Subject: three-jaw air gripper for round parts

Hello,

We supply handling components to machine builders, who fit them to loading arms and assembly stations. We need a three-jaw pneumatic parallel gripper that centres round parts as it grips them, from outside or from inside a bore. We expect to sell 2,000 a year.

Each jaw should travel 14 mm. At 0.5 MPa we need 187 N per jaw closing and 204 N opening, measured 30 mm beyond the finger seats. Parts weigh up to 1.4 kg and are held by friction alone; assume a coefficient of 0.1 and a margin of four. The gripper runs 60 cycles a minute and should repeat its centre within 0.02 mm either way. Air is filtered but not oiled, 0.1 to 0.6 MPa. Use is indoors and dry, from -10 to 60 °C.

Please stay within 90 mm from mounting face to finger seats, a 140 mm circle with the jaws open, and 1.1 kg without fingers.

These neighbours are fixed:
- Host plates have a 52 mm spigot just under 2 mm high and M5 screws on a 62 mm circle. Some builders screw from behind the plate, others from the jaw side. Two 4 mm dowels sit opposite each other on that circle, one of them 23° clockwise from a jaw-side screw, seen from the jaws.
- Fingers have a 10 mm channel, a 4 mm cross key and two M5 screws 14 mm apart, one each side of the key. The inner screw is 27 mm from the axis when closed.
- Air fittings are M5 with 4 mm of thread.
- Our magnetic position switches slide into a groove 6.2 mm wide and 4 mm high inside, with a 5 mm mouth.

The maker is a precision machining shop. It can justify simple tooling for rough shapes, but not heavy production tooling. One person assembles each gripper with ordinary hand tools.

Regards

**Design reasoning**

**1. What the grip demands**

Three jaws at 187 N with friction 0.1 and a margin of four hold 3 × 187 × 0.1 / 4 = 14.0 N, or 1.43 kg. So the closing force sets the payload. Structure is sized at 0.6 MPa, for the force that the drive then really gives and not just the rated one. The jaws must be driven both ways, because builders also grip inside bores.

**2. One piston for three jaws**

Three radial cylinders centre nothing until a linkage ties them together. One central piston moves all three jaws equally.

Bell-crank levers could turn its motion outward: a 14 mm arm swinging 30° each way gives 14 mm. They need three levers and three pins, and each joint adds play. I choose a sliding wedge, with one sliding pair between the piston and each jaw.

**3. Wedge angle and bore**

At 45° the jaw moves 1 mm for each millimetre of piston travel.
- At 30° from the axis, the piston needs about 10 mm more stroke. That length appears in both the cylinder and the cam chamber, so the height would reach about 98 mm against the 90 allowed.
- At 60°, a 50 mm piston gives only 982 / 3 / 1.73 = 189 N per jaw even without friction.

With friction 0.1 in wedge and guide, a 45° wedge passes on (0.9 / 1.1) − 0.1 = 0.72 of the thrust. I allow 40 N for seal drag.
- A 40 mm bore gives (628 − 40) / 3 × 0.72 = 141 N opening, which is too little.
- A 50 mm bore gives (982 − 40) / 3 × 0.72 = 226 N opening.
- Closing, the 14 mm rod takes some area, which leaves (905 − 40) / 3 × 0.72 = 208 N.

At friction 0.3 the closing force would fall below 40% of target. Grease is therefore part of the design: lithium grease with MoS2 on the slides.

**4. A hook that pushes and pulls**

A plain wedge with return springs would lose the spring force in one direction. Instead, each cam arm ends in a T-hook running in a T-groove in the jaw. Its outer face pushes the jaw open and its undersides pull it shut.

Closing at 0.6 MPa, each hook carries 1086 / 3 / sin 45° = 512 N on two lands of 1.55 × 5.5 mm, about 30 MPa. Cam and jaws are C45, hardened, with hook and groove ground afterwards to 0.07 mm of play. That costs 0.1 mm of jaw motion at each reversal, so the piston stroke is 14.1 mm.

A gripping jaw tilts slightly in its guide. The front of each hook's underside is relieved by 0.05 mm, so the thin tip carries none of that load.

**5. Jaw guides that take the finger's moment**

Opening at 0.6 MPa, each jaw gives up to (1178 − 40) / 3 × 0.72 = 273 N. The grip acts 42.5 mm above the middle of the guide: 273 N × 42.5 mm = 11.6 N·m. Wings 19.94 wide and 7.94 thick run in an undercut slot with 0.06 mm of play. At least 26 mm of wing stays engaged. Taken by the guide alone, without help from the wedge's thrust, the couple would be about 11,600 / 17 = 680 N at each end, on average roughly 8 MPa on the narrower lower ledges. The edges see about twice that. I choose plain steel on hard-anodised aluminium, with no rollers; its wear at 60 cycles a minute has to be tested.

The outer finger screw stands at R55 when open, so the jaw ends at R60. To spare the 140 mm circle, guide length is gained inward. The closed jaws start 3.5 mm from the axis, and mitred wing ends let them nest.

**6. Stacking the height**

From the rear: recess 2, retaining ring 2, cap 6.9, stroke 14.1, piston 15, dividing wall 11.3, cam chamber 22.2, plate 1. That makes 74.5 mm, and the finger pads stand 3 mm above it.

The dividing wall guides the cam's shank, and the piston follows, with 0.1 mm of clearance all round when centred. The piston's hub stops on this wall and its back stops on the cap.

**7. A body crowded at its rear edge**

The body is 6061-T6. In steel it alone would weigh about 1.4 kg, and it would screen the switches from the piston's magnet.

Three tapped and three through holes alternate on the 62 mm circle, which serves both ways of mounting. Between the 50 mm bore and the cap's 52 mm seat there is only a 1 mm shoulder, so cap screws have no room. A 52 mm retaining ring holds the cap instead. At 0.6 MPa the cap pushes with 1274 N, and the 2 mm lip behind the ring sees 1274 / (π × 55 × 2) = 3.7 MPa in shear.

**8. Air in, nothing electric**

Both M5 ports sit on one side, 20° each side of a through hole. The rear one opens the jaws and the front one closes them. Each feeds a 2 mm passage that the piston never covers. At 70 mm/s a stroke takes 0.2 s, and air runs through the passage at about 44 m/s. Valve, throttles, hoses and switch cables belong to the host. Two pilot-operated check valves with manual vents come in the gripper's box; the host puts one in each hose, close to its port, and pilots it from the other hose.

**9. Making 2,000 a year**

- **Body:** its own extrusion, which includes the lobes and undercut switch grooves; then sawn, turned, milled and hard anodised.
- **Cam:** drop-forged, because a slug of 50 mm bar weighs 0.55 kg and most of it would become chips. Milled, turned, hardened and ground. A 15 µm coat of hard chrome keeps the shank from rusting under its seal.
- **Jaws:** milled from bright bar, hardened, ground and phosphated to hold grease.
- **Piston and cap:** turned from 6061-T6 bar, the cap tapped at the centre of its back, and hard anodised.
- **Centre plate:** laser-cut 1 mm stainless sheet, since a stamping die wouldn't pay; drilled and countersunk in a jig.
- **Bought:** four nitrile O-rings, split rubber magnet, M6 bolt, three M3 screws, retaining ring and two check valves.

**10. Assembly and service**

1. Grease the body and fit the rod seal.
2. Slide in the jaws from outside and park them 4 mm past open.
3. Push the cam straight in from the front. Its hooks enter the grooves and draw the jaws inward.
4. Screw down the centre plate with thread locker.
5. Fit magnet, seal and gasket to the piston, insert it from the rear and bolt it to the cam. The jaws keep the cam from turning.
6. Push in the cap and spring the retaining ring in behind it.

Service reverses this order with a hex key, a screwdriver and circlip pliers, except that the unbolted piston comes out after the cam, pushed from the front through the rod hole. A plain cap would have no thread to pull on, so low air pressure at the rear port would have to start it out, and with the ring gone that could shoot it at the fitter. A blind M5 hole in its back, with 4 mm of thread and 1.3 mm of floor left below the drill's point, therefore takes a mounting screw that draws it out. The air must be off and both chambers vented at the check valves before the ring comes off; drawing the cap is to be tested.

**11. Check against the brief**

- **Jaw travel 14 mm:** 14.0 mm at nominal sizes, 14.1 mm of stroke less 0.1 mm of hook play; nothing is left over for tolerances, so it isn't shown. Their sum has to be worked out, and the cap's front boss shortened to suit, before release.
- **Grip 187 N closing, 204 N opening:** to be tested. Jaw tilt lowers the forces near closed to an estimated 192 and 206 N, so the margin is thin; if they fall short, the wedge must go to about 40° from the axis, which adds about 5 mm of height, as the 52 mm seat leaves the bore hardly any room to grow.
- **Payload 1.4 kg:** to be tested with the grip; 1.43 kg at 187 N.
- **60 cycles a minute:** two strokes take 0.4 s of each 1 s cycle; to be tested with fingers and check valves fitted.
- **Repeatability 0.02 mm:** to be tested. The load takes up play on the same faces at each grip.
- **Air from 0.1 MPa:** to be tested. Closing thrust is then 181 N against 40 N of seal drag, and the check valves must open at that pressure too.
- **Unoiled air, -10 to 60 °C:** nitrile seals and grease are chosen for it; to be tested at both ends.
- **Height 90 mm:** met, 77.5 mm.
- **Circle 140 mm:** met, 121.6 mm over the jaws' corners; the check valves sit in the host's hoses and not on the gripper.
- **Mass 1.1 kg:** met, about 0.93 kg without the check valves, which the host's hoses carry.
- **Host, fingers, fittings and switches:** sizes met: recess 52 H9 and 2 mm deep, M5 and dowels on 62 mm, pads 10 h9 with a 4 H9 slot and screws at R27 and R41 closed, switch grooves 6.2 × 4 mm with a 5 mm mouth; the M5 fittings go straight into the ports, which have 4.5 mm of thread. Whether the magnet trips the switches has to be tested. The hose size that the check valves must take has still to be asked.
- **Volume and tooling:** one extrusion die and one forging die; not costed, so quotes for 2,000 a year are needed before release.

Weak spots that stay open:
- The grip is lost with the air, as there is no spring or lock, and the part could fall on someone. The check valves in the hoses are there to trap the air if the supply fails; how long the grip then holds has to be tested. A hose that tears between valve and port still drops the part; the buyer has yet to be asked how people are kept clear.
- The jaw slots have no wipers, so dust can reach the cam. If the buyer's stations are dusty, wipers must be added.
- The stops have no bumpers, so heavy fingers need throttled air. The heaviest allowed at 70 mm/s must be worked out.
- Only 0.5 mm of wall remains between the dowel slot and the ring's groove. It lies outside the cap gasket and holds no air. If milling breaks it, the slot must shrink from 6 to 5 mm.
- The parked jaws must stand within 0.7 mm of their place when the cam goes in; a setting gauge for this isn't designed yet.

The model that follows leaves out the check valves, as they go into the host's hoses. How long they hold the grip must be tested before I release the gripper.

design.py (build123d, millimetres) builds the pieces and their assembly, and ends with product, the parts list, where each made piece names the folder of its shop programs. Its other words: bodies: what moves as one, the first standing still; joins: how the copies of a body hold; joints: a tree, each at 0 in the pose drawn; flexible: thin and springy; stops: copies that meet at the end of a range; couples: gears, screws, belts and cables; order: each copy with the way it comes from, and how far; show: about six seconds of the product at work; stands: false if it is held, hung or bolted down; mounted: what a wall, door or bench holds; yearly: how many are made in a year; spec: the ratings, loads, sizes and flows of such a product; aside: pushed off its place meanwhile; drives: what moves each axis; tools: tool points with their payload.

FILE: design.py
"""Three-jaw parallel air gripper, 50 mm bore, long stroke.

The body's z runs from its rear mounting face toward the jaws; angles count from the bolt hole between the ports.
It is drawn with the jaws open.
"""
from math import cos, pi, radians, sin, tan

from build123d import *


# ---- Main sizes
HEIGHT = 77.5
BORE = 50
STROKE = 14                      # of each jaw
WEDGE = 45                       # degrees from the axis
HOOK_PLAY = 0.07                 # of a hook in its groove; all four faces are ground
PISTON_STROKE = round((STROKE + HOOK_PLAY / cos(radians(WEDGE))) / tan(radians(WEDGE)), 1)      # takes up that play too
JAW_ANGLES = (60, 180, 300)
BOLT_ANGLES = (0, 120, 240)
FIT = 0.06                       # play of faces that guide
ROOM = 0.2                       # gap at faces that only pass each other
LEAD = 0.5                       # lead-in chamfers
EDGE, BREAK = 0.3, 0.2           # broken edges
DRILL_POINT = 140
TAP_DRILL = {3: 2.5, 5: 4.2, 6: 5}
PITCH = {3: 0.5, 5: 0.8, 6: 1}
TAP_LEAD, CHIP_ROOM = 2, 1.5     # in pitches: a form E tap's tip runs past the full thread, and the drill past that tip

# ---- Body, outside
BODY_D, BODY_H, ROUND_H = 70, 74.5, 46.5
LOBE_R, LOBE_W, LOBE_BLEND, LOBE_EDGE = 51.5, 32, 10, 2
BEVEL_W, BEVEL_ANGLE = 4, 30
BEVEL_H = BEVEL_W * tan(radians(BEVEL_ANGLE))
SWITCH_OFFSET = 20               # degrees each side of a bolt hole
SWITCH_ANGLES = [a + side * SWITCH_OFFSET for a in BOLT_ANGLES[1:] for side in (-1, 1)]
SWITCH_FLOOR = 28.3              # keeps 0.8 of wall to the retaining ring's groove
SWITCH_W, SWITCH_H, SWITCH_MOUTH, SWITCH_LIP = 6.2, 4, 5, 1

# ---- Body, mounting faces
MOUNT_R = 31
MOUNT_M, MOUNT_THREAD = 5, 10                                     # M5 x 0.8 in the rear face
BOLT_HOLE, POCKET_W, POCKET_DEPTH = 5.2, 9.5, 15
DOWEL_D, DOWEL_DEPTH, DOWEL_ANGLE, DOWEL_SLOT = 4, 4, -23, 6      # H9, for ISO 2338 pins 4 h8

# ---- Body, air ports: M5 x 0.8, spot-faced for the fitting's gasket
PORTS = {"open": (20, 9), "close": (-20, 38)}                     # angle, z
PORT_M, PORT_FACE_D, PORT_FACE_DEPTH = 5, 10, 0.8
PORT_FACE_R = BODY_D / 2 - PORT_FACE_DEPTH
PORT_THREAD, PASSAGE_D = 4.5, 2                                   # full thread for ISO 16030 studs, 4 long at most

# ---- Body, inside
SEAT_D, RECESS_DEPTH = 52, 2                                      # H9 locating recess, and the cap's seat
# JIS B 2804 C-type ring for a 52 hole. Its groove is 55 x 2.2, and the recess is that standard's edge margin of 2.
# The groove lies outside the cap gasket, so the thin walls beside it (0.5 at the dowel slot's end) hold no air.
RING_T, RING_GROOVE_D, RING_GROOVE_W = 2, 55, 2.2
SEAT_LEAD, SEAT_LEAD_L = 0.4, 0.7                                 # leads the cap gasket in, and on past that groove
SEAT_DEPTH, BORE_LEAD = 8.5, 2
WALL_Z, ROD_D, CHAMBER_D = 40, 14, 26
ROD_GROOVE_Z, ROD_GROOVE_D, ROD_GROOVE_W = 43, 17.3, 2.7          # for an O-ring 14 x 2

# ---- Jaw guides
GUIDE_Z, WING_Z, WING_T = 51.3, 61, 8
STEM_W, WING_W, NECK_W = 12, 20, 10

# ---- Centre plate
PLATE_D, PLATE_T, PLATE_FLAT, PLATE_GAP = 43, 1, 20.5, 0.3
PLATE_Z = BODY_H - PLATE_T
SCREW_CIRCLE, SCREW_M, SCREW_HEAD, SINK_D = 34.5, 3, 6, 6.2       # JIS B 1111 countersunk head
SCREW_R, SCREW_CONE = SCREW_CIRCLE / 2, (SINK_D - SCREW_M) / 2
SCREW_L, SCREW_HOLE, SCREW_THREAD = 8, 4.8, 8
SCREW_MOUTH = 0.9                # chamfer in the body that clears the head's cone

# ---- Jaw: x from its inner end outward, z from its back
JAW_END = 60                     # radius of the outer end, open
JAW_L = 42.5
JAW_R, JAW_Z = JAW_END - JAW_L, GUIDE_Z + ROOM
JAW_H, JAW_LOW = HEIGHT - JAW_Z, PLATE_Z - PLATE_GAP - JAW_Z
JAW_SPAN = WING_W - FIT
JAW_WING = (WING_Z + FIT / 2 - JAW_Z, WING_Z + WING_T - FIT / 2 - JAW_Z)
JAW_EDGE, JAW_ROOT = 0.4, 0.5                                     # chamfers, and the radius at the foot of each pad
PAD_L, KEY_W, KEY_DEPTH = 24, 4, 2                                # pads 10 h9, cross slot 4 H9
KEY_X = JAW_L - PAD_L / 2
FINGER_M, FINGER_PITCH, FINGER_THREAD = 5, 14, 10
FINGER_X = (KEY_X - FINGER_PITCH / 2, KEY_X + FINGER_PITCH / 2)
MITRE = (WING_W - NECK_W) / 2 * tan(radians(30))                  # lets the closed jaws' wings nest

# ---- Wedge: a T-groove in each jaw, a T-hook on each cam arm
GROOVE_X = 2.5                   # where the plane of the groove's floor meets the jaw's low face
GROOVE_START, HOOK_END = 0.3, 7  # along the slope from there: the groove's mouth and the hook's end, both square
GROOVE_W, GROOVE_H, THROAT_W, LIP_T = 7, 3, 3.5, 2.5
HOOK_T, HOOK_RELIEF = GROOVE_H - HOOK_PLAY, 3.2
HOOK_LAND, TIP_RELIEF = 1.5, 0.05      # along the slope: where the hook's undersides start to bear; their relief ahead of it
ARM_W, WEB_W = GROOVE_W - 2 * ROOM, THROAT_W - 2 * ROOM
JAW_PARK = 4                     # jaws that stand this far past open, within 0.7, let the hooks drop straight in

# ---- Piston: z from its back
PISTON_D, PISTON_RIM, PISTON_H, PISTON_HUB = BORE - ROOM, 11, 15, 24
PISTON_Z = WALL_Z - PISTON_H
SEAL_Z, SEAL_GROOVE_D, SEAL_GROOVE_W = 1.5, 45.8, 3.3             # for an O-ring 45 x 2.5
MAGNET_Z, MAGNET_GROOVE_W = 6.2, 3.4
MAGNET_D, MAGNET_BORE, MAGNET_T, MAGNET_GAP = 49, 43, 3, 3        # split, to open over the rim
PILOT_DEPTH, GASKET_SEAT_D, GASKET_SEAT_H = 3, 10.2, 1.15         # for an O-ring 7 x 1.5
BOLT_M, BOLT_L, BOLT_CLEAR, BOLT_SINK_D, BOLT_SINK = 6, 16, 6.6, 11, 6.5  # ISO 4762 M6

# ---- Cam: z from the end of its shank
CAM_Z = WALL_Z - PILOT_DEPTH
CAM_T, CAM_GAP = 7, 0.45         # its head, and the gap to the plate when open
CAM_H = PLATE_Z - CAM_GAP - CAM_Z
CHROME = 0.015                   # its hard chrome; the shank is drawn as ground, with room for that coat
SHANK_D, SHANK_L = ROD_D - FIT - 2 * CHROME, CAM_H - CAM_T
RELIEF_D, RELIEF_W, RELIEF_RAMP, RELIEF_R = 13.4, 2.5, 1, 0.8     # DIN 509 E undercut for the grinding wheel
CAM_R, CAM_HUB, CAM_BLEND = 23.5, 18, 4.5
CAM_THREAD = 12

# ---- Cap: z from the face that bears on the retaining ring
CAP_Z = RECESS_DEPTH + RING_T
CAP_PLAY = 0.3                   # to its shoulder: pushed home, it clears the whole groove for the retaining ring
CAP_RIM = SEAT_DEPTH - CAP_Z - CAP_PLAY
CAP_D, CAP_BOSS_D, CAP_STOP_D = SEAT_D - FIT, 37, 24
CAP_H = PISTON_Z - PISTON_STROKE - CAP_Z
CAP_GROOVE_Z, CAP_GROOVE_D, CAP_GROOVE_W = 1.2, 49.6, 2           # for an O-ring 49 x 1.5
PULL_M, PULL_THREAD = 5, 4       # blind hole in its back: a mounting screw draws the cap out, never air

# ---- O-rings: bore and cord
PISTON_SEAL, ROD_SEAL, CAP_GASKET, BOLT_GASKET = (45, 2.5), (14, 2), (49, 1.5), (7, 1.5)

BOTTOM = (Align.CENTER, Align.CENTER, Align.MIN)
TOP = (Align.CENTER, Align.CENTER, Align.MAX)


def polar(radius, angle, z=0):
    return Vector(radius * cos(radians(angle)), radius * sin(radians(angle)), z)


def point_length(d):
    """Length of a drill's point."""
    return d / 2 / tan(radians(DRILL_POINT / 2))


def half_section(points):
    """A closed outline of (radius, z) points, to revolve about z."""
    with BuildSketch(Plane.XZ) as section:
        with BuildLine():
            Polyline(*points, close=True)
        make_face()
    return section.sketch


def tap_depth(m, thread):
    """How deep the tap's tip goes for this length of full thread."""
    return thread + TAP_LEAD * PITCH[m]


def drill_depth(m, thread):
    """How deep the tap drill's full diameter goes for this length of full thread."""
    return tap_depth(m, thread) + CHIP_ROOM * PITCH[m]


def tapped_hole(m, thread, mouth=EDGE, flat=False):
    """The room of a blind tapped hole that runs from z = 0 down, with its chamfer and the drill's point or a flat floor."""
    r, core, tapped, drilled = m / 2, TAP_DRILL[m] / 2, tap_depth(m, thread), drill_depth(m, thread)
    with BuildPart() as hole:
        revolve(half_section([(0, 0), (r + mouth, 0), (r, -mouth), (r, -tapped), (core, -tapped), (core, -drilled),
                              (0, -drilled - (0 if flat else point_length(2 * core)))]), Axis.Z)
    return hole.part


def port_plane(name):
    """On a port's spot face, z outward."""
    angle, z = PORTS[name]
    return Plane(polar(PORT_FACE_R, angle, z), x_dir=(0, 0, 1), z_dir=polar(1, angle))


def wedge_plane(x, z):
    """The floor of a jaw's groove through (x, 0, z): its x runs along the slope, its z points at the cam."""
    s, c = sin(radians(WEDGE)), cos(radians(WEDGE))
    return Plane((x, 0, z), x_dir=(s, 0, -c), z_dir=(-c, 0, -s))


JAW_WEDGE = wedge_plane(GROOVE_X, JAW_LOW)
CAM_WEDGE = wedge_plane(JAW_R + GROOVE_X, JAW_Z + JAW_LOW - CAM_Z)


def switch_groove():
    """The undercut groove for an auto switch, along +x."""
    step, lip = SWITCH_FLOOR + SWITCH_H, BODY_D / 2 - 0.1
    inner, mouth = SWITCH_W / 2, SWITCH_MOUTH / 2
    with BuildSketch() as groove:
        with BuildLine():
            Polyline((SWITCH_FLOOR, 0), (SWITCH_FLOOR, inner), (step, inner), (step, mouth), (lip - SWITCH_LIP, mouth))
            RadiusArc((lip - SWITCH_LIP, mouth), (lip, mouth + SWITCH_LIP), -SWITCH_LIP)
            Polyline((lip, mouth + SWITCH_LIP), (lip + 1, mouth + SWITCH_LIP), (lip + 1, 0))
            mirror(about=Plane.XZ)
        make_face()
    return groove.sketch


def body_section():
    """The extruded profile: a round with three lobes and four switch grooves."""
    groove = switch_groove()
    with BuildSketch() as section:
        with PolarLocations(LOBE_R / 2 + 1, 3, JAW_ANGLES[0]):
            Rectangle(LOBE_R, LOBE_W)
        Circle(LOBE_R, mode=Mode.INTERSECT)
        Circle(BODY_D / 2)
        corners = section.vertices().filter_by(lambda v: min(abs(Vector(v).cross(polar(1, a)).Z) for a in JAW_ANGLES) > 1)
        fillet(corners.filter_by(lambda v: Vector(v).length < BODY_D / 2 + 1), LOBE_BLEND)
        fillet(section.vertices().sort_by_distance((0, 0, 0))[-6:], LOBE_EDGE)
        with Locations(*[Rot(0, 0, a) for a in SWITCH_ANGLES]):
            add(groove, mode=Mode.SUBTRACT)
    return section.sketch


def guide_section():
    """The cross-shaped slot for a jaw, seen along it. The wings guide; stem and neck run free."""
    with BuildSketch(Plane.YZ) as section:
        for width, low, high in ((STEM_W + 2 * ROOM, GUIDE_Z, WING_Z), (WING_W, WING_Z, WING_Z + WING_T),
                                 (NECK_W + 2 * ROOM, WING_Z + WING_T, BODY_H)):
            with Locations((0, low)):
                Rectangle(width, high - low, align=(Align.CENTER, Align.MIN))
    return section.sketch


def make_body():
    seat, bore, rod, recess = SEAT_D / 2, BORE / 2, ROD_D / 2, PLATE_D / 2 + PLATE_GAP
    past_ring = RECESS_DEPTH + RING_GROOVE_W
    mount_hole = tapped_hole(MOUNT_M, MOUNT_THREAD)
    screw_hole = tapped_hole(SCREW_M, SCREW_THREAD, SCREW_MOUTH)
    port_hole = tapped_hole(PORT_M, PORT_THREAD, flat=True)      # a drill's point would come too near the cap's seat
    with BuildPart() as body:
        extrude(body_section(), BODY_H)
        # the turned outside: round section and the bevel on the lobes
        revolve(half_section([(BODY_D / 2 - LEAD, 0), (BODY_D / 2, LEAD), (BODY_D / 2, ROUND_H), (LOBE_R + 1, ROUND_H),
                              (LOBE_R + 1, 0)]), Axis.Z, mode=Mode.SUBTRACT)
        revolve(half_section([(LOBE_R - BEVEL_W, BODY_H), (LOBE_R + BEVEL_W, BODY_H - 2 * BEVEL_H),
                              (LOBE_R + BEVEL_W, BODY_H)]), Axis.Z, mode=Mode.SUBTRACT)
        # cap seat, cylinder, rod hole, cam chamber and plate recess
        revolve(half_section([
            (0, 0), (seat + SEAT_LEAD, 0), (seat, SEAT_LEAD), (seat, past_ring), (seat + SEAT_LEAD, past_ring),
            (seat, past_ring + SEAT_LEAD_L), (seat, SEAT_DEPTH), (bore + LEAD, SEAT_DEPTH),
            (bore, SEAT_DEPTH + BORE_LEAD), (bore, WALL_Z), (rod + LEAD, WALL_Z), (rod, WALL_Z + LEAD),
            (rod, GUIDE_Z - LEAD), (rod + LEAD, GUIDE_Z), (CHAMBER_D / 2, GUIDE_Z), (CHAMBER_D / 2, PLATE_Z),
            (recess, PLATE_Z), (recess, BODY_H), (0, BODY_H)]), Axis.Z, mode=Mode.SUBTRACT)
        for z, d, width in ((RECESS_DEPTH, RING_GROOVE_D, RING_GROOVE_W), (ROD_GROOVE_Z, ROD_GROOVE_D, ROD_GROOVE_W)):
            with Locations((0, 0, z)):
                Cylinder(d / 2, width, align=BOTTOM, mode=Mode.SUBTRACT)
        # jaw guides
        for angle in JAW_ANGLES:
            extrude(guide_section().rotate(Axis.Z, angle), LOBE_R + 1, dir=polar(1, angle), mode=Mode.SUBTRACT)
        # through holes, with open pockets for the bolt heads
        with BuildSketch(Plane.XY.offset(BODY_H)):
            with PolarLocations(MOUNT_R + POCKET_W / 2, 3):
                SlotCenterToCenter(POCKET_W, POCKET_W)
        extrude(amount=-POCKET_DEPTH, mode=Mode.SUBTRACT)
        with BuildSketch(Plane.XY.offset(BODY_H - BREAK)):
            with PolarLocations(MOUNT_R + POCKET_W / 2, 3):
                SlotCenterToCenter(POCKET_W, POCKET_W)
        extrude(amount=BREAK, taper=-45, mode=Mode.SUBTRACT)
        with PolarLocations(MOUNT_R, 3):
            Cylinder(BOLT_HOLE / 2, BODY_H, align=BOTTOM, mode=Mode.SUBTRACT)
            Cone(BOLT_HOLE / 2 + BREAK, BOLT_HOLE / 2, BREAK, align=BOTTOM, mode=Mode.SUBTRACT)
        # rear face: dowel hole, dowel slot and tapped holes
        with BuildSketch():
            with Locations(polar(MOUNT_R, DOWEL_ANGLE)):
                Circle(DOWEL_D / 2)
            with Locations(polar(-MOUNT_R, DOWEL_ANGLE)):
                SlotOverall(DOWEL_SLOT, DOWEL_D, rotation=DOWEL_ANGLE)
        extrude(amount=DOWEL_DEPTH, mode=Mode.SUBTRACT)
        with Locations(polar(MOUNT_R, DOWEL_ANGLE)):
            Cone(DOWEL_D / 2 + EDGE, DOWEL_D / 2, EDGE, align=BOTTOM, mode=Mode.SUBTRACT)
        with Locations(*[Location(polar(MOUNT_R, a), (180, 0, 0)) for a in JAW_ANGLES]):
            add(mount_hole, mode=Mode.SUBTRACT)
        # plate screws
        with Locations(*[polar(SCREW_R, a, PLATE_Z) for a in BOLT_ANGLES]):
            add(screw_hole, mode=Mode.SUBTRACT)
        # air ports
        with Locations(*[port_plane(name) for name in PORTS]):
            Cylinder(PORT_FACE_D / 2, PORT_FACE_DEPTH + 1, align=BOTTOM, mode=Mode.SUBTRACT)
            add(port_hole, mode=Mode.SUBTRACT)
            Cylinder(PASSAGE_D / 2, PORT_FACE_R - bore + 1, align=TOP, mode=Mode.SUBTRACT)
    return body.part


def groove_plan(width):
    """One tier of a jaw's T-groove, seen square to its floor. The mouth flares, to lead the hook in."""
    half = width / 2
    with BuildSketch(JAW_WEDGE) as plan:
        with BuildLine():
            Polyline((0, 0), (0, half + GROOVE_START + LEAD), (GROOVE_START + LEAD, half), (JAW_L, half), (JAW_L, 0))
            mirror(about=Plane.XZ)
        make_face()
    return plan.sketch


def make_jaw():
    stem, wing, neck = STEM_W / 2, JAW_SPAN / 2, NECK_W / 2
    back, front = JAW_WING
    finger_hole = tapped_hole(FINGER_M, FINGER_THREAD)
    with BuildPart() as jaw:
        with BuildSketch(Plane.YZ) as section:
            with BuildLine():
                Polyline((0, 0), (stem, 0), (stem, back), (wing, back), (wing, front), (neck, front), (neck, JAW_H), (0, JAW_H))
                mirror(about=Plane.YZ)
            make_face()
            chamfer(section.vertices().filter_by(
                lambda v: abs(v.X) > wing - 1 or abs(v.X) > 1 and not 1 < v.Y < JAW_H - 1), JAW_EDGE)
        extrude(amount=JAW_L)
        # the low face that runs under the plate, and the cross slot between the pads
        with Locations((0, 0, JAW_LOW)):
            Box(JAW_L - PAD_L, WING_W, JAW_H, align=(Align.MIN, Align.CENTER, Align.MIN), mode=Mode.SUBTRACT)
        with Locations((KEY_X, 0, JAW_H)):
            Box(KEY_W, WING_W, KEY_DEPTH, align=TOP, mode=Mode.SUBTRACT)
        chamfer(jaw.edges().filter_by(Axis.Y).group_by(Axis.Z)[-1], BREAK)
        fillet(jaw.edges().filter_by(Axis.Y).filter_by_position(Axis.Z, JAW_LOW - EDGE, JAW_H - KEY_DEPTH + EDGE)
               .filter_by_position(Axis.X, 1, JAW_L - 1), JAW_ROOT)
        with Locations(*[(x, 0, JAW_H) for x in FINGER_X]):
            add(finger_hole, mode=Mode.SUBTRACT)
        # mitred wing ends
        with BuildSketch():
            with BuildLine():
                Polyline((0, neck), (MITRE, wing), (0, wing), close=True)
            make_face()
            mirror(about=Plane.XZ)
        extrude(amount=JAW_H, mode=Mode.SUBTRACT)
        # the sloping end and its T-groove
        with Locations(JAW_WEDGE.offset(GROOVE_H + LIP_T)):
            Box(2 * JAW_L, 2 * WING_W, JAW_H, align=BOTTOM, mode=Mode.SUBTRACT)
        for width, height in ((GROOVE_W, GROOVE_H), (THROAT_W, GROOVE_H + LIP_T)):
            extrude(groove_plan(width), height, dir=JAW_WEDGE.z_dir, mode=Mode.SUBTRACT)
        # the nose, square to the slope, so that floor and lips end in no knife edge
        with Locations(JAW_WEDGE.location * Pos(GROOVE_START, 0, 0)):
            Box(JAW_H, WING_W, JAW_H, align=(Align.MAX, Align.CENTER, Align.CENTER), mode=Mode.SUBTRACT)
    return jaw.part


def cam_star(grow=0):
    """The outline of the cam's head, with `grow` of stock all round."""
    with BuildSketch() as star:
        with PolarLocations((CAM_R + grow) / 2, 3):
            Rectangle(CAM_R + grow, ARM_W + 2 * grow)
        Circle(CAM_HUB / 2 + grow)
        fillet(star.vertices().sort_by_distance((0, 0, 0))[:6], CAM_BLEND - grow)
    return star.sketch


def hook_end(run_out=1):
    """The end of a hook, square to the slope and chamfered at both sides: x along the slope, y across."""
    x, y = HOOK_END - LEAD - run_out, ARM_W / 2 + run_out
    return [(x, y), (HOOK_END, ARM_W / 2 - LEAD), (HOOK_END, LEAD - ARM_W / 2), (x, -y)]


def make_cam():
    shank, relief = SHANK_D / 2, RELIEF_D / 2
    bolt_hole = tapped_hole(BOLT_M, CAM_THREAD)
    with BuildPart() as cam:
        extrude(Plane.XY.offset(SHANK_L) * cam_star(), CAM_T)
        for angle in BOLT_ANGLES:
            slope = Rot(0, 0, angle) * CAM_WEDGE.location
            # the face that pushes the jaw open; it bears on the groove's floor
            with Locations(slope):
                Box(CAM_R, 2 * ARM_W, CAM_T, align=TOP, mode=Mode.SUBTRACT)
            # a groove each side for the jaw's lips leaves the hook, which pulls the jaw shut
            with Locations(*[slope * Pos(0, side * (WEB_W + ARM_W) / 2, HOOK_T) for side in (-1, 1)]):
                Box(CAM_R, ARM_W, HOOK_RELIEF, align=BOTTOM, mode=Mode.SUBTRACT)
            # end relief: a jaw that tilts in its guide bears on the hook's full section, and never on its thin front tip
            with Locations(*[slope * Pos(HOOK_LAND, side * (WEB_W + ARM_W) / 2, HOOK_T - TIP_RELIEF) for side in (-1, 1)]):
                Box(CAM_T, ARM_W, HOOK_RELIEF, align=(Align.MAX, Align.CENTER, Align.MIN), mode=Mode.SUBTRACT)
            # the hook's end leads into the jaw's groove
            with BuildSketch(Plane(slope)):
                Polygon(*hook_end(), (HOOK_END + CAM_T, -ARM_W), (HOOK_END + CAM_T, ARM_W), align=None)
            extrude(amount=HOOK_T + LEAD, dir=Plane(slope).z_dir, mode=Mode.SUBTRACT)
        # the shank; its long chamfer leads into the rod seal
        revolve(half_section([(0, 0), (shank - LEAD, 0), (shank, 3 * LEAD), (shank, SHANK_L - RELIEF_W),
                              (relief, SHANK_L - RELIEF_W + RELIEF_RAMP), (relief, SHANK_L), (0, SHANK_L)]), Axis.Z)
        fillet(cam.edges().filter_by(GeomType.CIRCLE).filter_by(lambda e: abs(e.radius - relief) < 0.01).sort_by(Axis.Z)[-1], RELIEF_R)
        with Locations(Rot(180, 0, 0)):
            add(bolt_hole, mode=Mode.SUBTRACT)
    return cam.part


def make_piston():
    rim, hub, pilot, floor = PISTON_D / 2, PISTON_HUB / 2, ROD_D / 2, PISTON_H - PILOT_DEPTH
    with BuildPart() as piston:
        revolve(half_section([
            (BOLT_SINK_D / 2, EDGE), (BOLT_SINK_D / 2 + EDGE, 0),
            (rim - EDGE, 0), (rim, EDGE), (rim, PISTON_RIM - LEAD), (rim - LEAD, PISTON_RIM),
            (hub, PISTON_RIM), (hub, PISTON_H - LEAD), (hub - LEAD, PISTON_H), (pilot + EDGE, PISTON_H),
            (pilot, PISTON_H - EDGE), (pilot, floor), (GASKET_SEAT_D / 2, floor), (GASKET_SEAT_D / 2, floor - GASKET_SEAT_H),
            (BOLT_CLEAR / 2, floor - GASKET_SEAT_H), (BOLT_CLEAR / 2, BOLT_SINK), (BOLT_SINK_D / 2, BOLT_SINK)]), Axis.Z)
        for z, d, width in ((SEAL_Z, SEAL_GROOVE_D, SEAL_GROOVE_W), (MAGNET_Z, MAGNET_BORE, MAGNET_GROOVE_W)):
            revolve(half_section([(d / 2, z), (rim, z), (rim, z + width), (d / 2, z + width)]), Axis.Z, mode=Mode.SUBTRACT)
    return piston.part


def make_cap():
    rim, boss, stop, groove = CAP_D / 2, CAP_BOSS_D / 2, CAP_STOP_D / 2, CAP_GROOVE_D / 2
    pull_hole = tapped_hole(PULL_M, PULL_THREAD)
    with BuildPart() as cap:
        # the rear boss lies level with the floor of the locating recess; the front one stops the piston and lets air round
        revolve(half_section([
            (0, -RING_T), (boss - EDGE, -RING_T), (boss, EDGE - RING_T), (boss, 0), (rim - BREAK, 0), (rim, BREAK),
            (rim, CAP_RIM - EDGE), (rim - EDGE, CAP_RIM), (stop, CAP_RIM), (stop, CAP_H - LEAD), (stop - LEAD, CAP_H),
            (0, CAP_H)]), Axis.Z)
        revolve(half_section([(groove, CAP_GROOVE_Z), (rim, CAP_GROOVE_Z), (rim, CAP_GROOVE_Z + CAP_GROOVE_W),
                              (groove, CAP_GROOVE_Z + CAP_GROOVE_W)]), Axis.Z, mode=Mode.SUBTRACT)
        with Locations(Location((0, 0, -RING_T), (180, 0, 0))):
            add(pull_hole, mode=Mode.SUBTRACT)
    return cap.part


def make_centre_plate():
    with BuildPart() as plate:
        with BuildSketch():
            Circle(PLATE_D / 2)
            with PolarLocations(PLATE_FLAT, 3, JAW_ANGLES[0]):
                Rectangle(PLATE_D, PLATE_D, align=(Align.MIN, Align.CENTER), mode=Mode.SUBTRACT)
        extrude(amount=PLATE_T)
        with Locations(*[polar(SCREW_R, a, PLATE_T) for a in BOLT_ANGLES]):
            CounterSinkHole(SCREW_HOLE / 2, SINK_D / 2, counter_sink_angle=90)
    return plate.part


def make_magnet():
    """A piston magnet as sold for air cylinders: ferrite-filled nitrile, magnetised through its thickness."""
    with BuildPart() as magnet:
        with BuildSketch():
            Circle(MAGNET_D / 2)
            Circle(MAGNET_BORE / 2, mode=Mode.SUBTRACT)
            with Locations((0, MAGNET_BORE / 2)):
                Rectangle(MAGNET_GAP, MAGNET_BORE / 2, mode=Mode.SUBTRACT)
        extrude(amount=MAGNET_T)
    return magnet.part


def make_retaining_ring():
    """JIS B 2804 C type for a 52 hole, as it sits: free it is 56.2 across, so it presses into the floor of its groove."""
    outer, back, ends, lug, eye, gap = RING_GROOVE_D / 2 + 0.03, 5.1, 2.5, 6.5, 2.5, 11
    with BuildPart() as ring:
        with BuildSketch():
            Circle(outer)
            with Locations(((back - ends) / 2, 0)):
                Circle(outer - (back + ends) / 2, mode=Mode.SUBTRACT)
            with Locations((outer, 0)):
                RectangleRounded(2 * lug, gap + 2 * lug, eye)
            Circle(outer, mode=Mode.INTERSECT)
            with Locations((outer, 0)):
                Rectangle(outer, gap, mode=Mode.SUBTRACT)
            with Locations(*[(outer - lug + eye, side * (gap + eye * 2) / 2) for side in (-1, 1)]):
                Circle(eye / 2, mode=Mode.SUBTRACT)
        extrude(amount=RING_T)
    return ring.part


def make_o_ring(bore, cord):
    """At its free size; the groove squeezes it."""
    with BuildPart() as ring:
        Torus((bore + cord) / 2, cord / 2)
    return ring.part


def make_piston_bolt():
    """ISO 4762 M6."""
    head_d, head_h, key, socket = 10, 6, 5, 3.3
    with BuildPart() as bolt:
        Cylinder(head_d / 2, head_h, align=BOTTOM)
        Cylinder(BOLT_M / 2, BOLT_L, align=TOP)
        with BuildSketch(Plane.XY.offset(head_h)):
            RegularPolygon(key / 2, 6, major_radius=False)
        extrude(amount=-socket, mode=Mode.SUBTRACT)
    return bolt.part


def make_plate_screw():
    """Countersunk M3 with a cross recess; z = 0 is the top of its head."""
    span, width, depth = 3.6, 0.9, 1.7
    with BuildPart() as screw:
        revolve(half_section([(0, 0), (SCREW_HEAD / 2, 0), (SCREW_HEAD / 2, (SCREW_HEAD - SINK_D) / 2),
                              (SCREW_M / 2, -SCREW_CONE), (SCREW_M / 2, -SCREW_L), (0, -SCREW_L)]), Axis.Z)
        for plane in (Plane.XZ, Plane.YZ):
            with BuildSketch(plane):
                Polygon((-span / 2, 0), (-width / 2, -depth), (width / 2, -depth), (span / 2, 0), align=None)
            extrude(amount=width / 2, both=True, mode=Mode.SUBTRACT)
        Cone(width / 2, span / 3.5, depth, align=TOP, mode=Mode.SUBTRACT)
    return screw.part


AXIS_H = JAW_END * sin(radians(30)) + JAW_SPAN / 2 * cos(radians(30))
LYING = Pos(0, 0, AXIS_H) * Rot(90, 0, 0) * Rot(0, 0, 90 - JAW_ANGLES[0])


def on_axis(z):
    return LYING * Pos(0, 0, z)


def at(point):
    return [round(v, 4) for v in (LYING * Pos(point)).position]


def way(direction):
    return [round(v, 6) for v in (LYING * Pos(direction)).position - LYING.position]


if __name__ == "__main__":
    jaw, plate_screw = make_jaw(), make_plate_screw()
    assembly = Compound(children=[
        LYING * make_body(),  # Body-1
        *[LYING * Rot(0, 0, a) * Pos(JAW_R, 0, JAW_Z) * jaw for a in JAW_ANGLES],  # Jaw
        on_axis(CAM_Z) * Rot(0, 0, JAW_ANGLES[0]) * make_cam(),  # Cam-1
        on_axis(PISTON_Z) * make_piston(),  # Piston-1
        on_axis(PISTON_Z + BOLT_SINK) * Rot(180, 0, 0) * make_piston_bolt(),  # Piston bolt-1
        on_axis(PISTON_Z + MAGNET_Z + (MAGNET_GROOVE_W - MAGNET_T) / 2) * make_magnet(),  # Magnet-1
        on_axis(PISTON_Z + SEAL_Z + SEAL_GROOVE_W / 2) * make_o_ring(*PISTON_SEAL),  # Piston seal-1
        on_axis(CAM_Z - GASKET_SEAT_H / 2) * make_o_ring(*BOLT_GASKET),  # Bolt gasket-1
        on_axis(ROD_GROOVE_Z + ROD_GROOVE_W / 2) * make_o_ring(*ROD_SEAL),  # Rod seal-1
        on_axis(CAP_Z) * make_cap(),  # Cap-1
        on_axis(CAP_Z + CAP_GROOVE_Z + CAP_GROOVE_W / 2) * make_o_ring(*CAP_GASKET),  # Cap gasket-1
        on_axis(RECESS_DEPTH) * make_retaining_ring(),  # Retaining ring-1
        on_axis(PLATE_Z) * make_centre_plate(),  # Centre plate-1
        *[LYING * Pos(polar(SCREW_R, a, BODY_H)) * plate_screw for a in BOLT_ANGLES],  # Plate screw
    ])

FRONT, REAR = way((0, 0, 1)), way((0, 0, -1))
JAWS = [(f"jaw {n}", f"Jaw-{n}", angle) for n, angle in enumerate(JAW_ANGLES, 1)]
RATED_BAR, MOST_BAR = 5, 6
THRUST = round(pi * BORE ** 2 / 4 * RATED_BAR / 10)
OPENING_FORCE, CLOSING_FORCE = 204, 187          # newtons at each jaw, at the rated pressure
FINGER_L = 30                    # from the pads to where the user's fingers grip
# It is greased when built and at each service, so the air needs no oil. With a friction of 0.1 in wedge and guides and
# 40 N of seal drag, a jaw gives 192 to 207 N closing and 206 to 225 N opening over its stroke; dry it would hardly grip.
SLIDE_GREASE = "lithium grease NLGI 2 with MoS2"      # the jaws' phosphate holds it
SEAL_GREASE = "lithium grease NLGI 2 for nitrile seals"


def o_ring(size):
    return {"bought": "ORING {}x{}".format(*size), "material": "rubber NBR", "finish": "black rubber"}


product = {
    "name": "Three-jaw parallel air gripper, 50 mm bore, long stroke",
    "yearly": 2000,
    "pieces": {
        "Body": {"folder": "body", "material": "aluminium 6061-T6", "finish": "#a9aaa8 anodised aluminium"},
        "Jaw": {"folder": "jaw", "material": "steel C45", "finish": "#4d4840 phosphated steel"},
        "Cam": {"folder": "cam", "material": "steel C45", "finish": "hard chrome"},
        "Piston": {"folder": "piston", "material": "aluminium 6061-T6", "finish": "#a9aaa8 anodised aluminium"},
        "Cap": {"folder": "cap", "material": "aluminium 6061-T6", "finish": "#a9aaa8 anodised aluminium"},
        "Centre plate": {"folder": "centre_plate", "material": "stainless steel 304", "finish": "stainless steel"},
        "Magnet": {"bought": f"piston magnet ring {MAGNET_D}x{MAGNET_BORE}x{MAGNET_T}, rubber-bonded ferrite, split, magnetised axially, Br 0.24 T",
                   "material": "ferrite-filled rubber NBR", "finish": "#3a302c rubber", "grams": 4.6},
        "Piston bolt": {"bought": f"ISO4762 M{BOLT_M}x{BOLT_L}", "material": "stainless steel 304", "finish": "stainless steel"},
        "Plate screw": {"bought": f"countersunk cross-recess screw JIS B 1111 M{SCREW_M}x{SCREW_L}", "material": "steel", "finish": "nickel",
                        "threads": [{"male": True, "d": SCREW_M, "pitch": PITCH[SCREW_M], "from": [0, 0, -SCREW_CONE], "to": [0, 0, -SCREW_L]}]},
        "Retaining ring": {"bought": f"internal circlip JIS B 2804 C type {SEAT_D}x{RING_T}", "material": "spring steel", "finish": "nickel", "flexible": True},
        "Piston seal": o_ring(PISTON_SEAL),
        "Rod seal": o_ring(ROD_SEAL),
        "Cap gasket": o_ring(CAP_GASKET),
        "Bolt gasket": o_ring(BOLT_GASKET),
    },
    "bodies": {
        "body": ["Body-1"],
        "piston": ["Piston-1", "Cam-1", "Piston bolt-1", "Magnet-1", "Piston seal-1", "Bolt gasket-1"],
        **{name: [copy] for name, copy, _ in JAWS},
    },
    "joins": [["Piston bolt-1", "Cam-1", "glue"], *[[f"Plate screw-{n}", "Body-1", "glue"] for n in (1, 2, 3)]],
    "joints": [
        {"name": "piston", "type": "slide", "on": "body", "moves": "piston", "at": at((0, 0, ROD_GROOVE_Z)), "axis": FRONT,
         "range": [-PISTON_STROKE, 0]},
        *[{"name": name, "type": "slide", "on": "body", "moves": name, "at": at(polar(JAW_R + KEY_X - STROKE / 2, a, WING_Z + WING_T / 2)),
           "axis": way(polar(1, a)), "range": [-STROKE, 0]} for name, _, a in JAWS],
    ],
    "stops": [{"joint": "piston", "at": 0, "between": ["Piston-1", "Body-1"]},
              {"joint": "piston", "at": -PISTON_STROKE, "between": ["Piston-1", "Cap-1"]}],
    # The wedge is 1 to 1 after a dead travel of 0.1 at each reversal; the ratio spreads that over the stroke
    "couples": [{"follows": name, "drive": "piston", "ratio": STROKE / PISTON_STROKE, "between": [copy, "Cam-1"]} for name, copy, _ in JAWS],
    # Nothing is electric. Air at 1 to 6 bar: the rear port opens the jaws, the front port closes them.
    # Valve, tubes, stop circuit and the switches that sense the magnet belong to the host.
    "drives": [{"joint": "piston", "by": ["Body-1", "Piston-1"], "rated": THRUST, "peak": round(THRUST * MOST_BAR / RATED_BAR),
                "speed": 70, "brake": False}],      # 0.2 s a stroke, within the rated 60 cycles a minute
    "tools": [{"on": "Jaw-1", "at": at(polar(JAW_R + KEY_X, JAW_ANGLES[0], HEIGHT)), "payload_kg": 1.4}],
    "order": [
        {"put": ["Body-1"]},
        {"put": ["Rod seal-1"], "from": FRONT, "travel": 35, "grease": f"{SEAL_GREASE}: the ring, its groove and the rod hole, 0.2 g"},
        *[{"put": [copy], "from": way(polar(1, a)), "travel": 40,
           "grease": f"{SLIDE_GREASE}: both wings, the body's guide and the T-groove, 0.6 g"} for _, copy, a in JAWS],
        # The body stands front up, with the jaws parked in their guides. One straight push puts the cam in: its hooks drop
        # into the grooves' mouths, land on the lips and draw the jaws in from there, as in every closing stroke.
        {"put": ["Cam-1"], "from": FRONT, "travel": 45, "aside": {copy: way(polar(JAW_PARK, a)) for _, copy, a in JAWS},
         "grease": f"{SLIDE_GREASE}: the hooks, with their side grooves filled as a store, 1 g; {SEAL_GREASE}: the shank"},
        {"put": ["Centre plate-1"], "from": FRONT, "travel": 10},
        {"put": ["Plate screw-1", "Plate screw-2", "Plate screw-3"], "from": FRONT, "travel": 15},      # 0.6 N m
        {"group": "piston", "steps": [
            {"put": ["Piston-1"]},
            {"put": ["Magnet-1"], "from": FRONT, "travel": 12},      # spread at its split
            {"put": ["Piston seal-1"], "from": REAR, "travel": 8},
            {"put": ["Bolt gasket-1"], "from": FRONT, "travel": 8}]},
        {"put": ["@piston"], "from": REAR, "travel": 45, "grease": f"{SEAL_GREASE}: the bore, the piston seal and its groove, 1 g"},
        {"put": ["Piston bolt-1"], "from": REAR, "travel": 52},      # 5 N m; the jaws keep the cam from turning
        {"group": "cap", "steps": [{"put": ["Cap-1"]}, {"put": ["Cap gasket-1"], "from": FRONT, "travel": 8}]},
        {"put": ["@cap"], "from": REAR, "travel": 15, "grease": f"{SEAL_GREASE}: a film on the gasket and its seat"},
        {"put": ["Retaining ring-1"], "from": REAR, "travel": 8},      # squeezed with circlip pliers
    ],
    "show": [{"move": {"piston": -PISTON_STROKE}, "seconds": 1.2}, {"move": {"piston": 0}, "seconds": 1.2},
             {"move": {"piston": -PISTON_STROKE / 2}, "seconds": 0.6}, {"move": {"piston": -PISTON_STROKE / 2}, "seconds": 1},
             {"move": {"piston": 0}, "seconds": 0.6}, {"move": {"piston": -PISTON_STROKE}, "seconds": 0.7},
             {"move": {"piston": 0}, "seconds": 0.7}],
    # In use its rear face is bolted to the host.
    "stands": False,
    "mounted": ["Body-1"],
    "spec": {
        "grams": 930,
        "size": [None, HEIGHT, None],
        "mates": [["Body-1", f"M{PORT_M}"], ["Body-1", f"PCD {2 * MOUNT_R}"], ["Jaw-1", f"M{FINGER_M}"],
                  ["Cap-1", f"M{PULL_M}"]],
        "work": [{"drive": "piston", "by": "fluid", "out": "jaw 1", "travel": STROKE, "newtons": OPENING_FORCE, "rated": THRUST}],
        "loads": [{"in": "Body-1", "bar": MOST_BAR},
                  *[{"on": copy, "newtons": CLOSING_FORCE, "way": way(polar(1, a)), "at": at(polar(JAW_R + KEY_X, a, HEIGHT + FINGER_L))}
                    for _, copy, a in JAWS]],
        # each port feeds its own side of the piston; the valve belongs to the host
        "flows": [{"of": "air", "bar": MOST_BAR, "bore": PASSAGE_D, "in": at(polar(PORT_FACE_R - PORT_THREAD, *PORTS[name])),
                   "out": at(polar(BORE / 2 - 2, 180, z))}
                  for name, z in (("open", SEAT_DEPTH + 2), ("close", WALL_Z - 2))],
    },
}
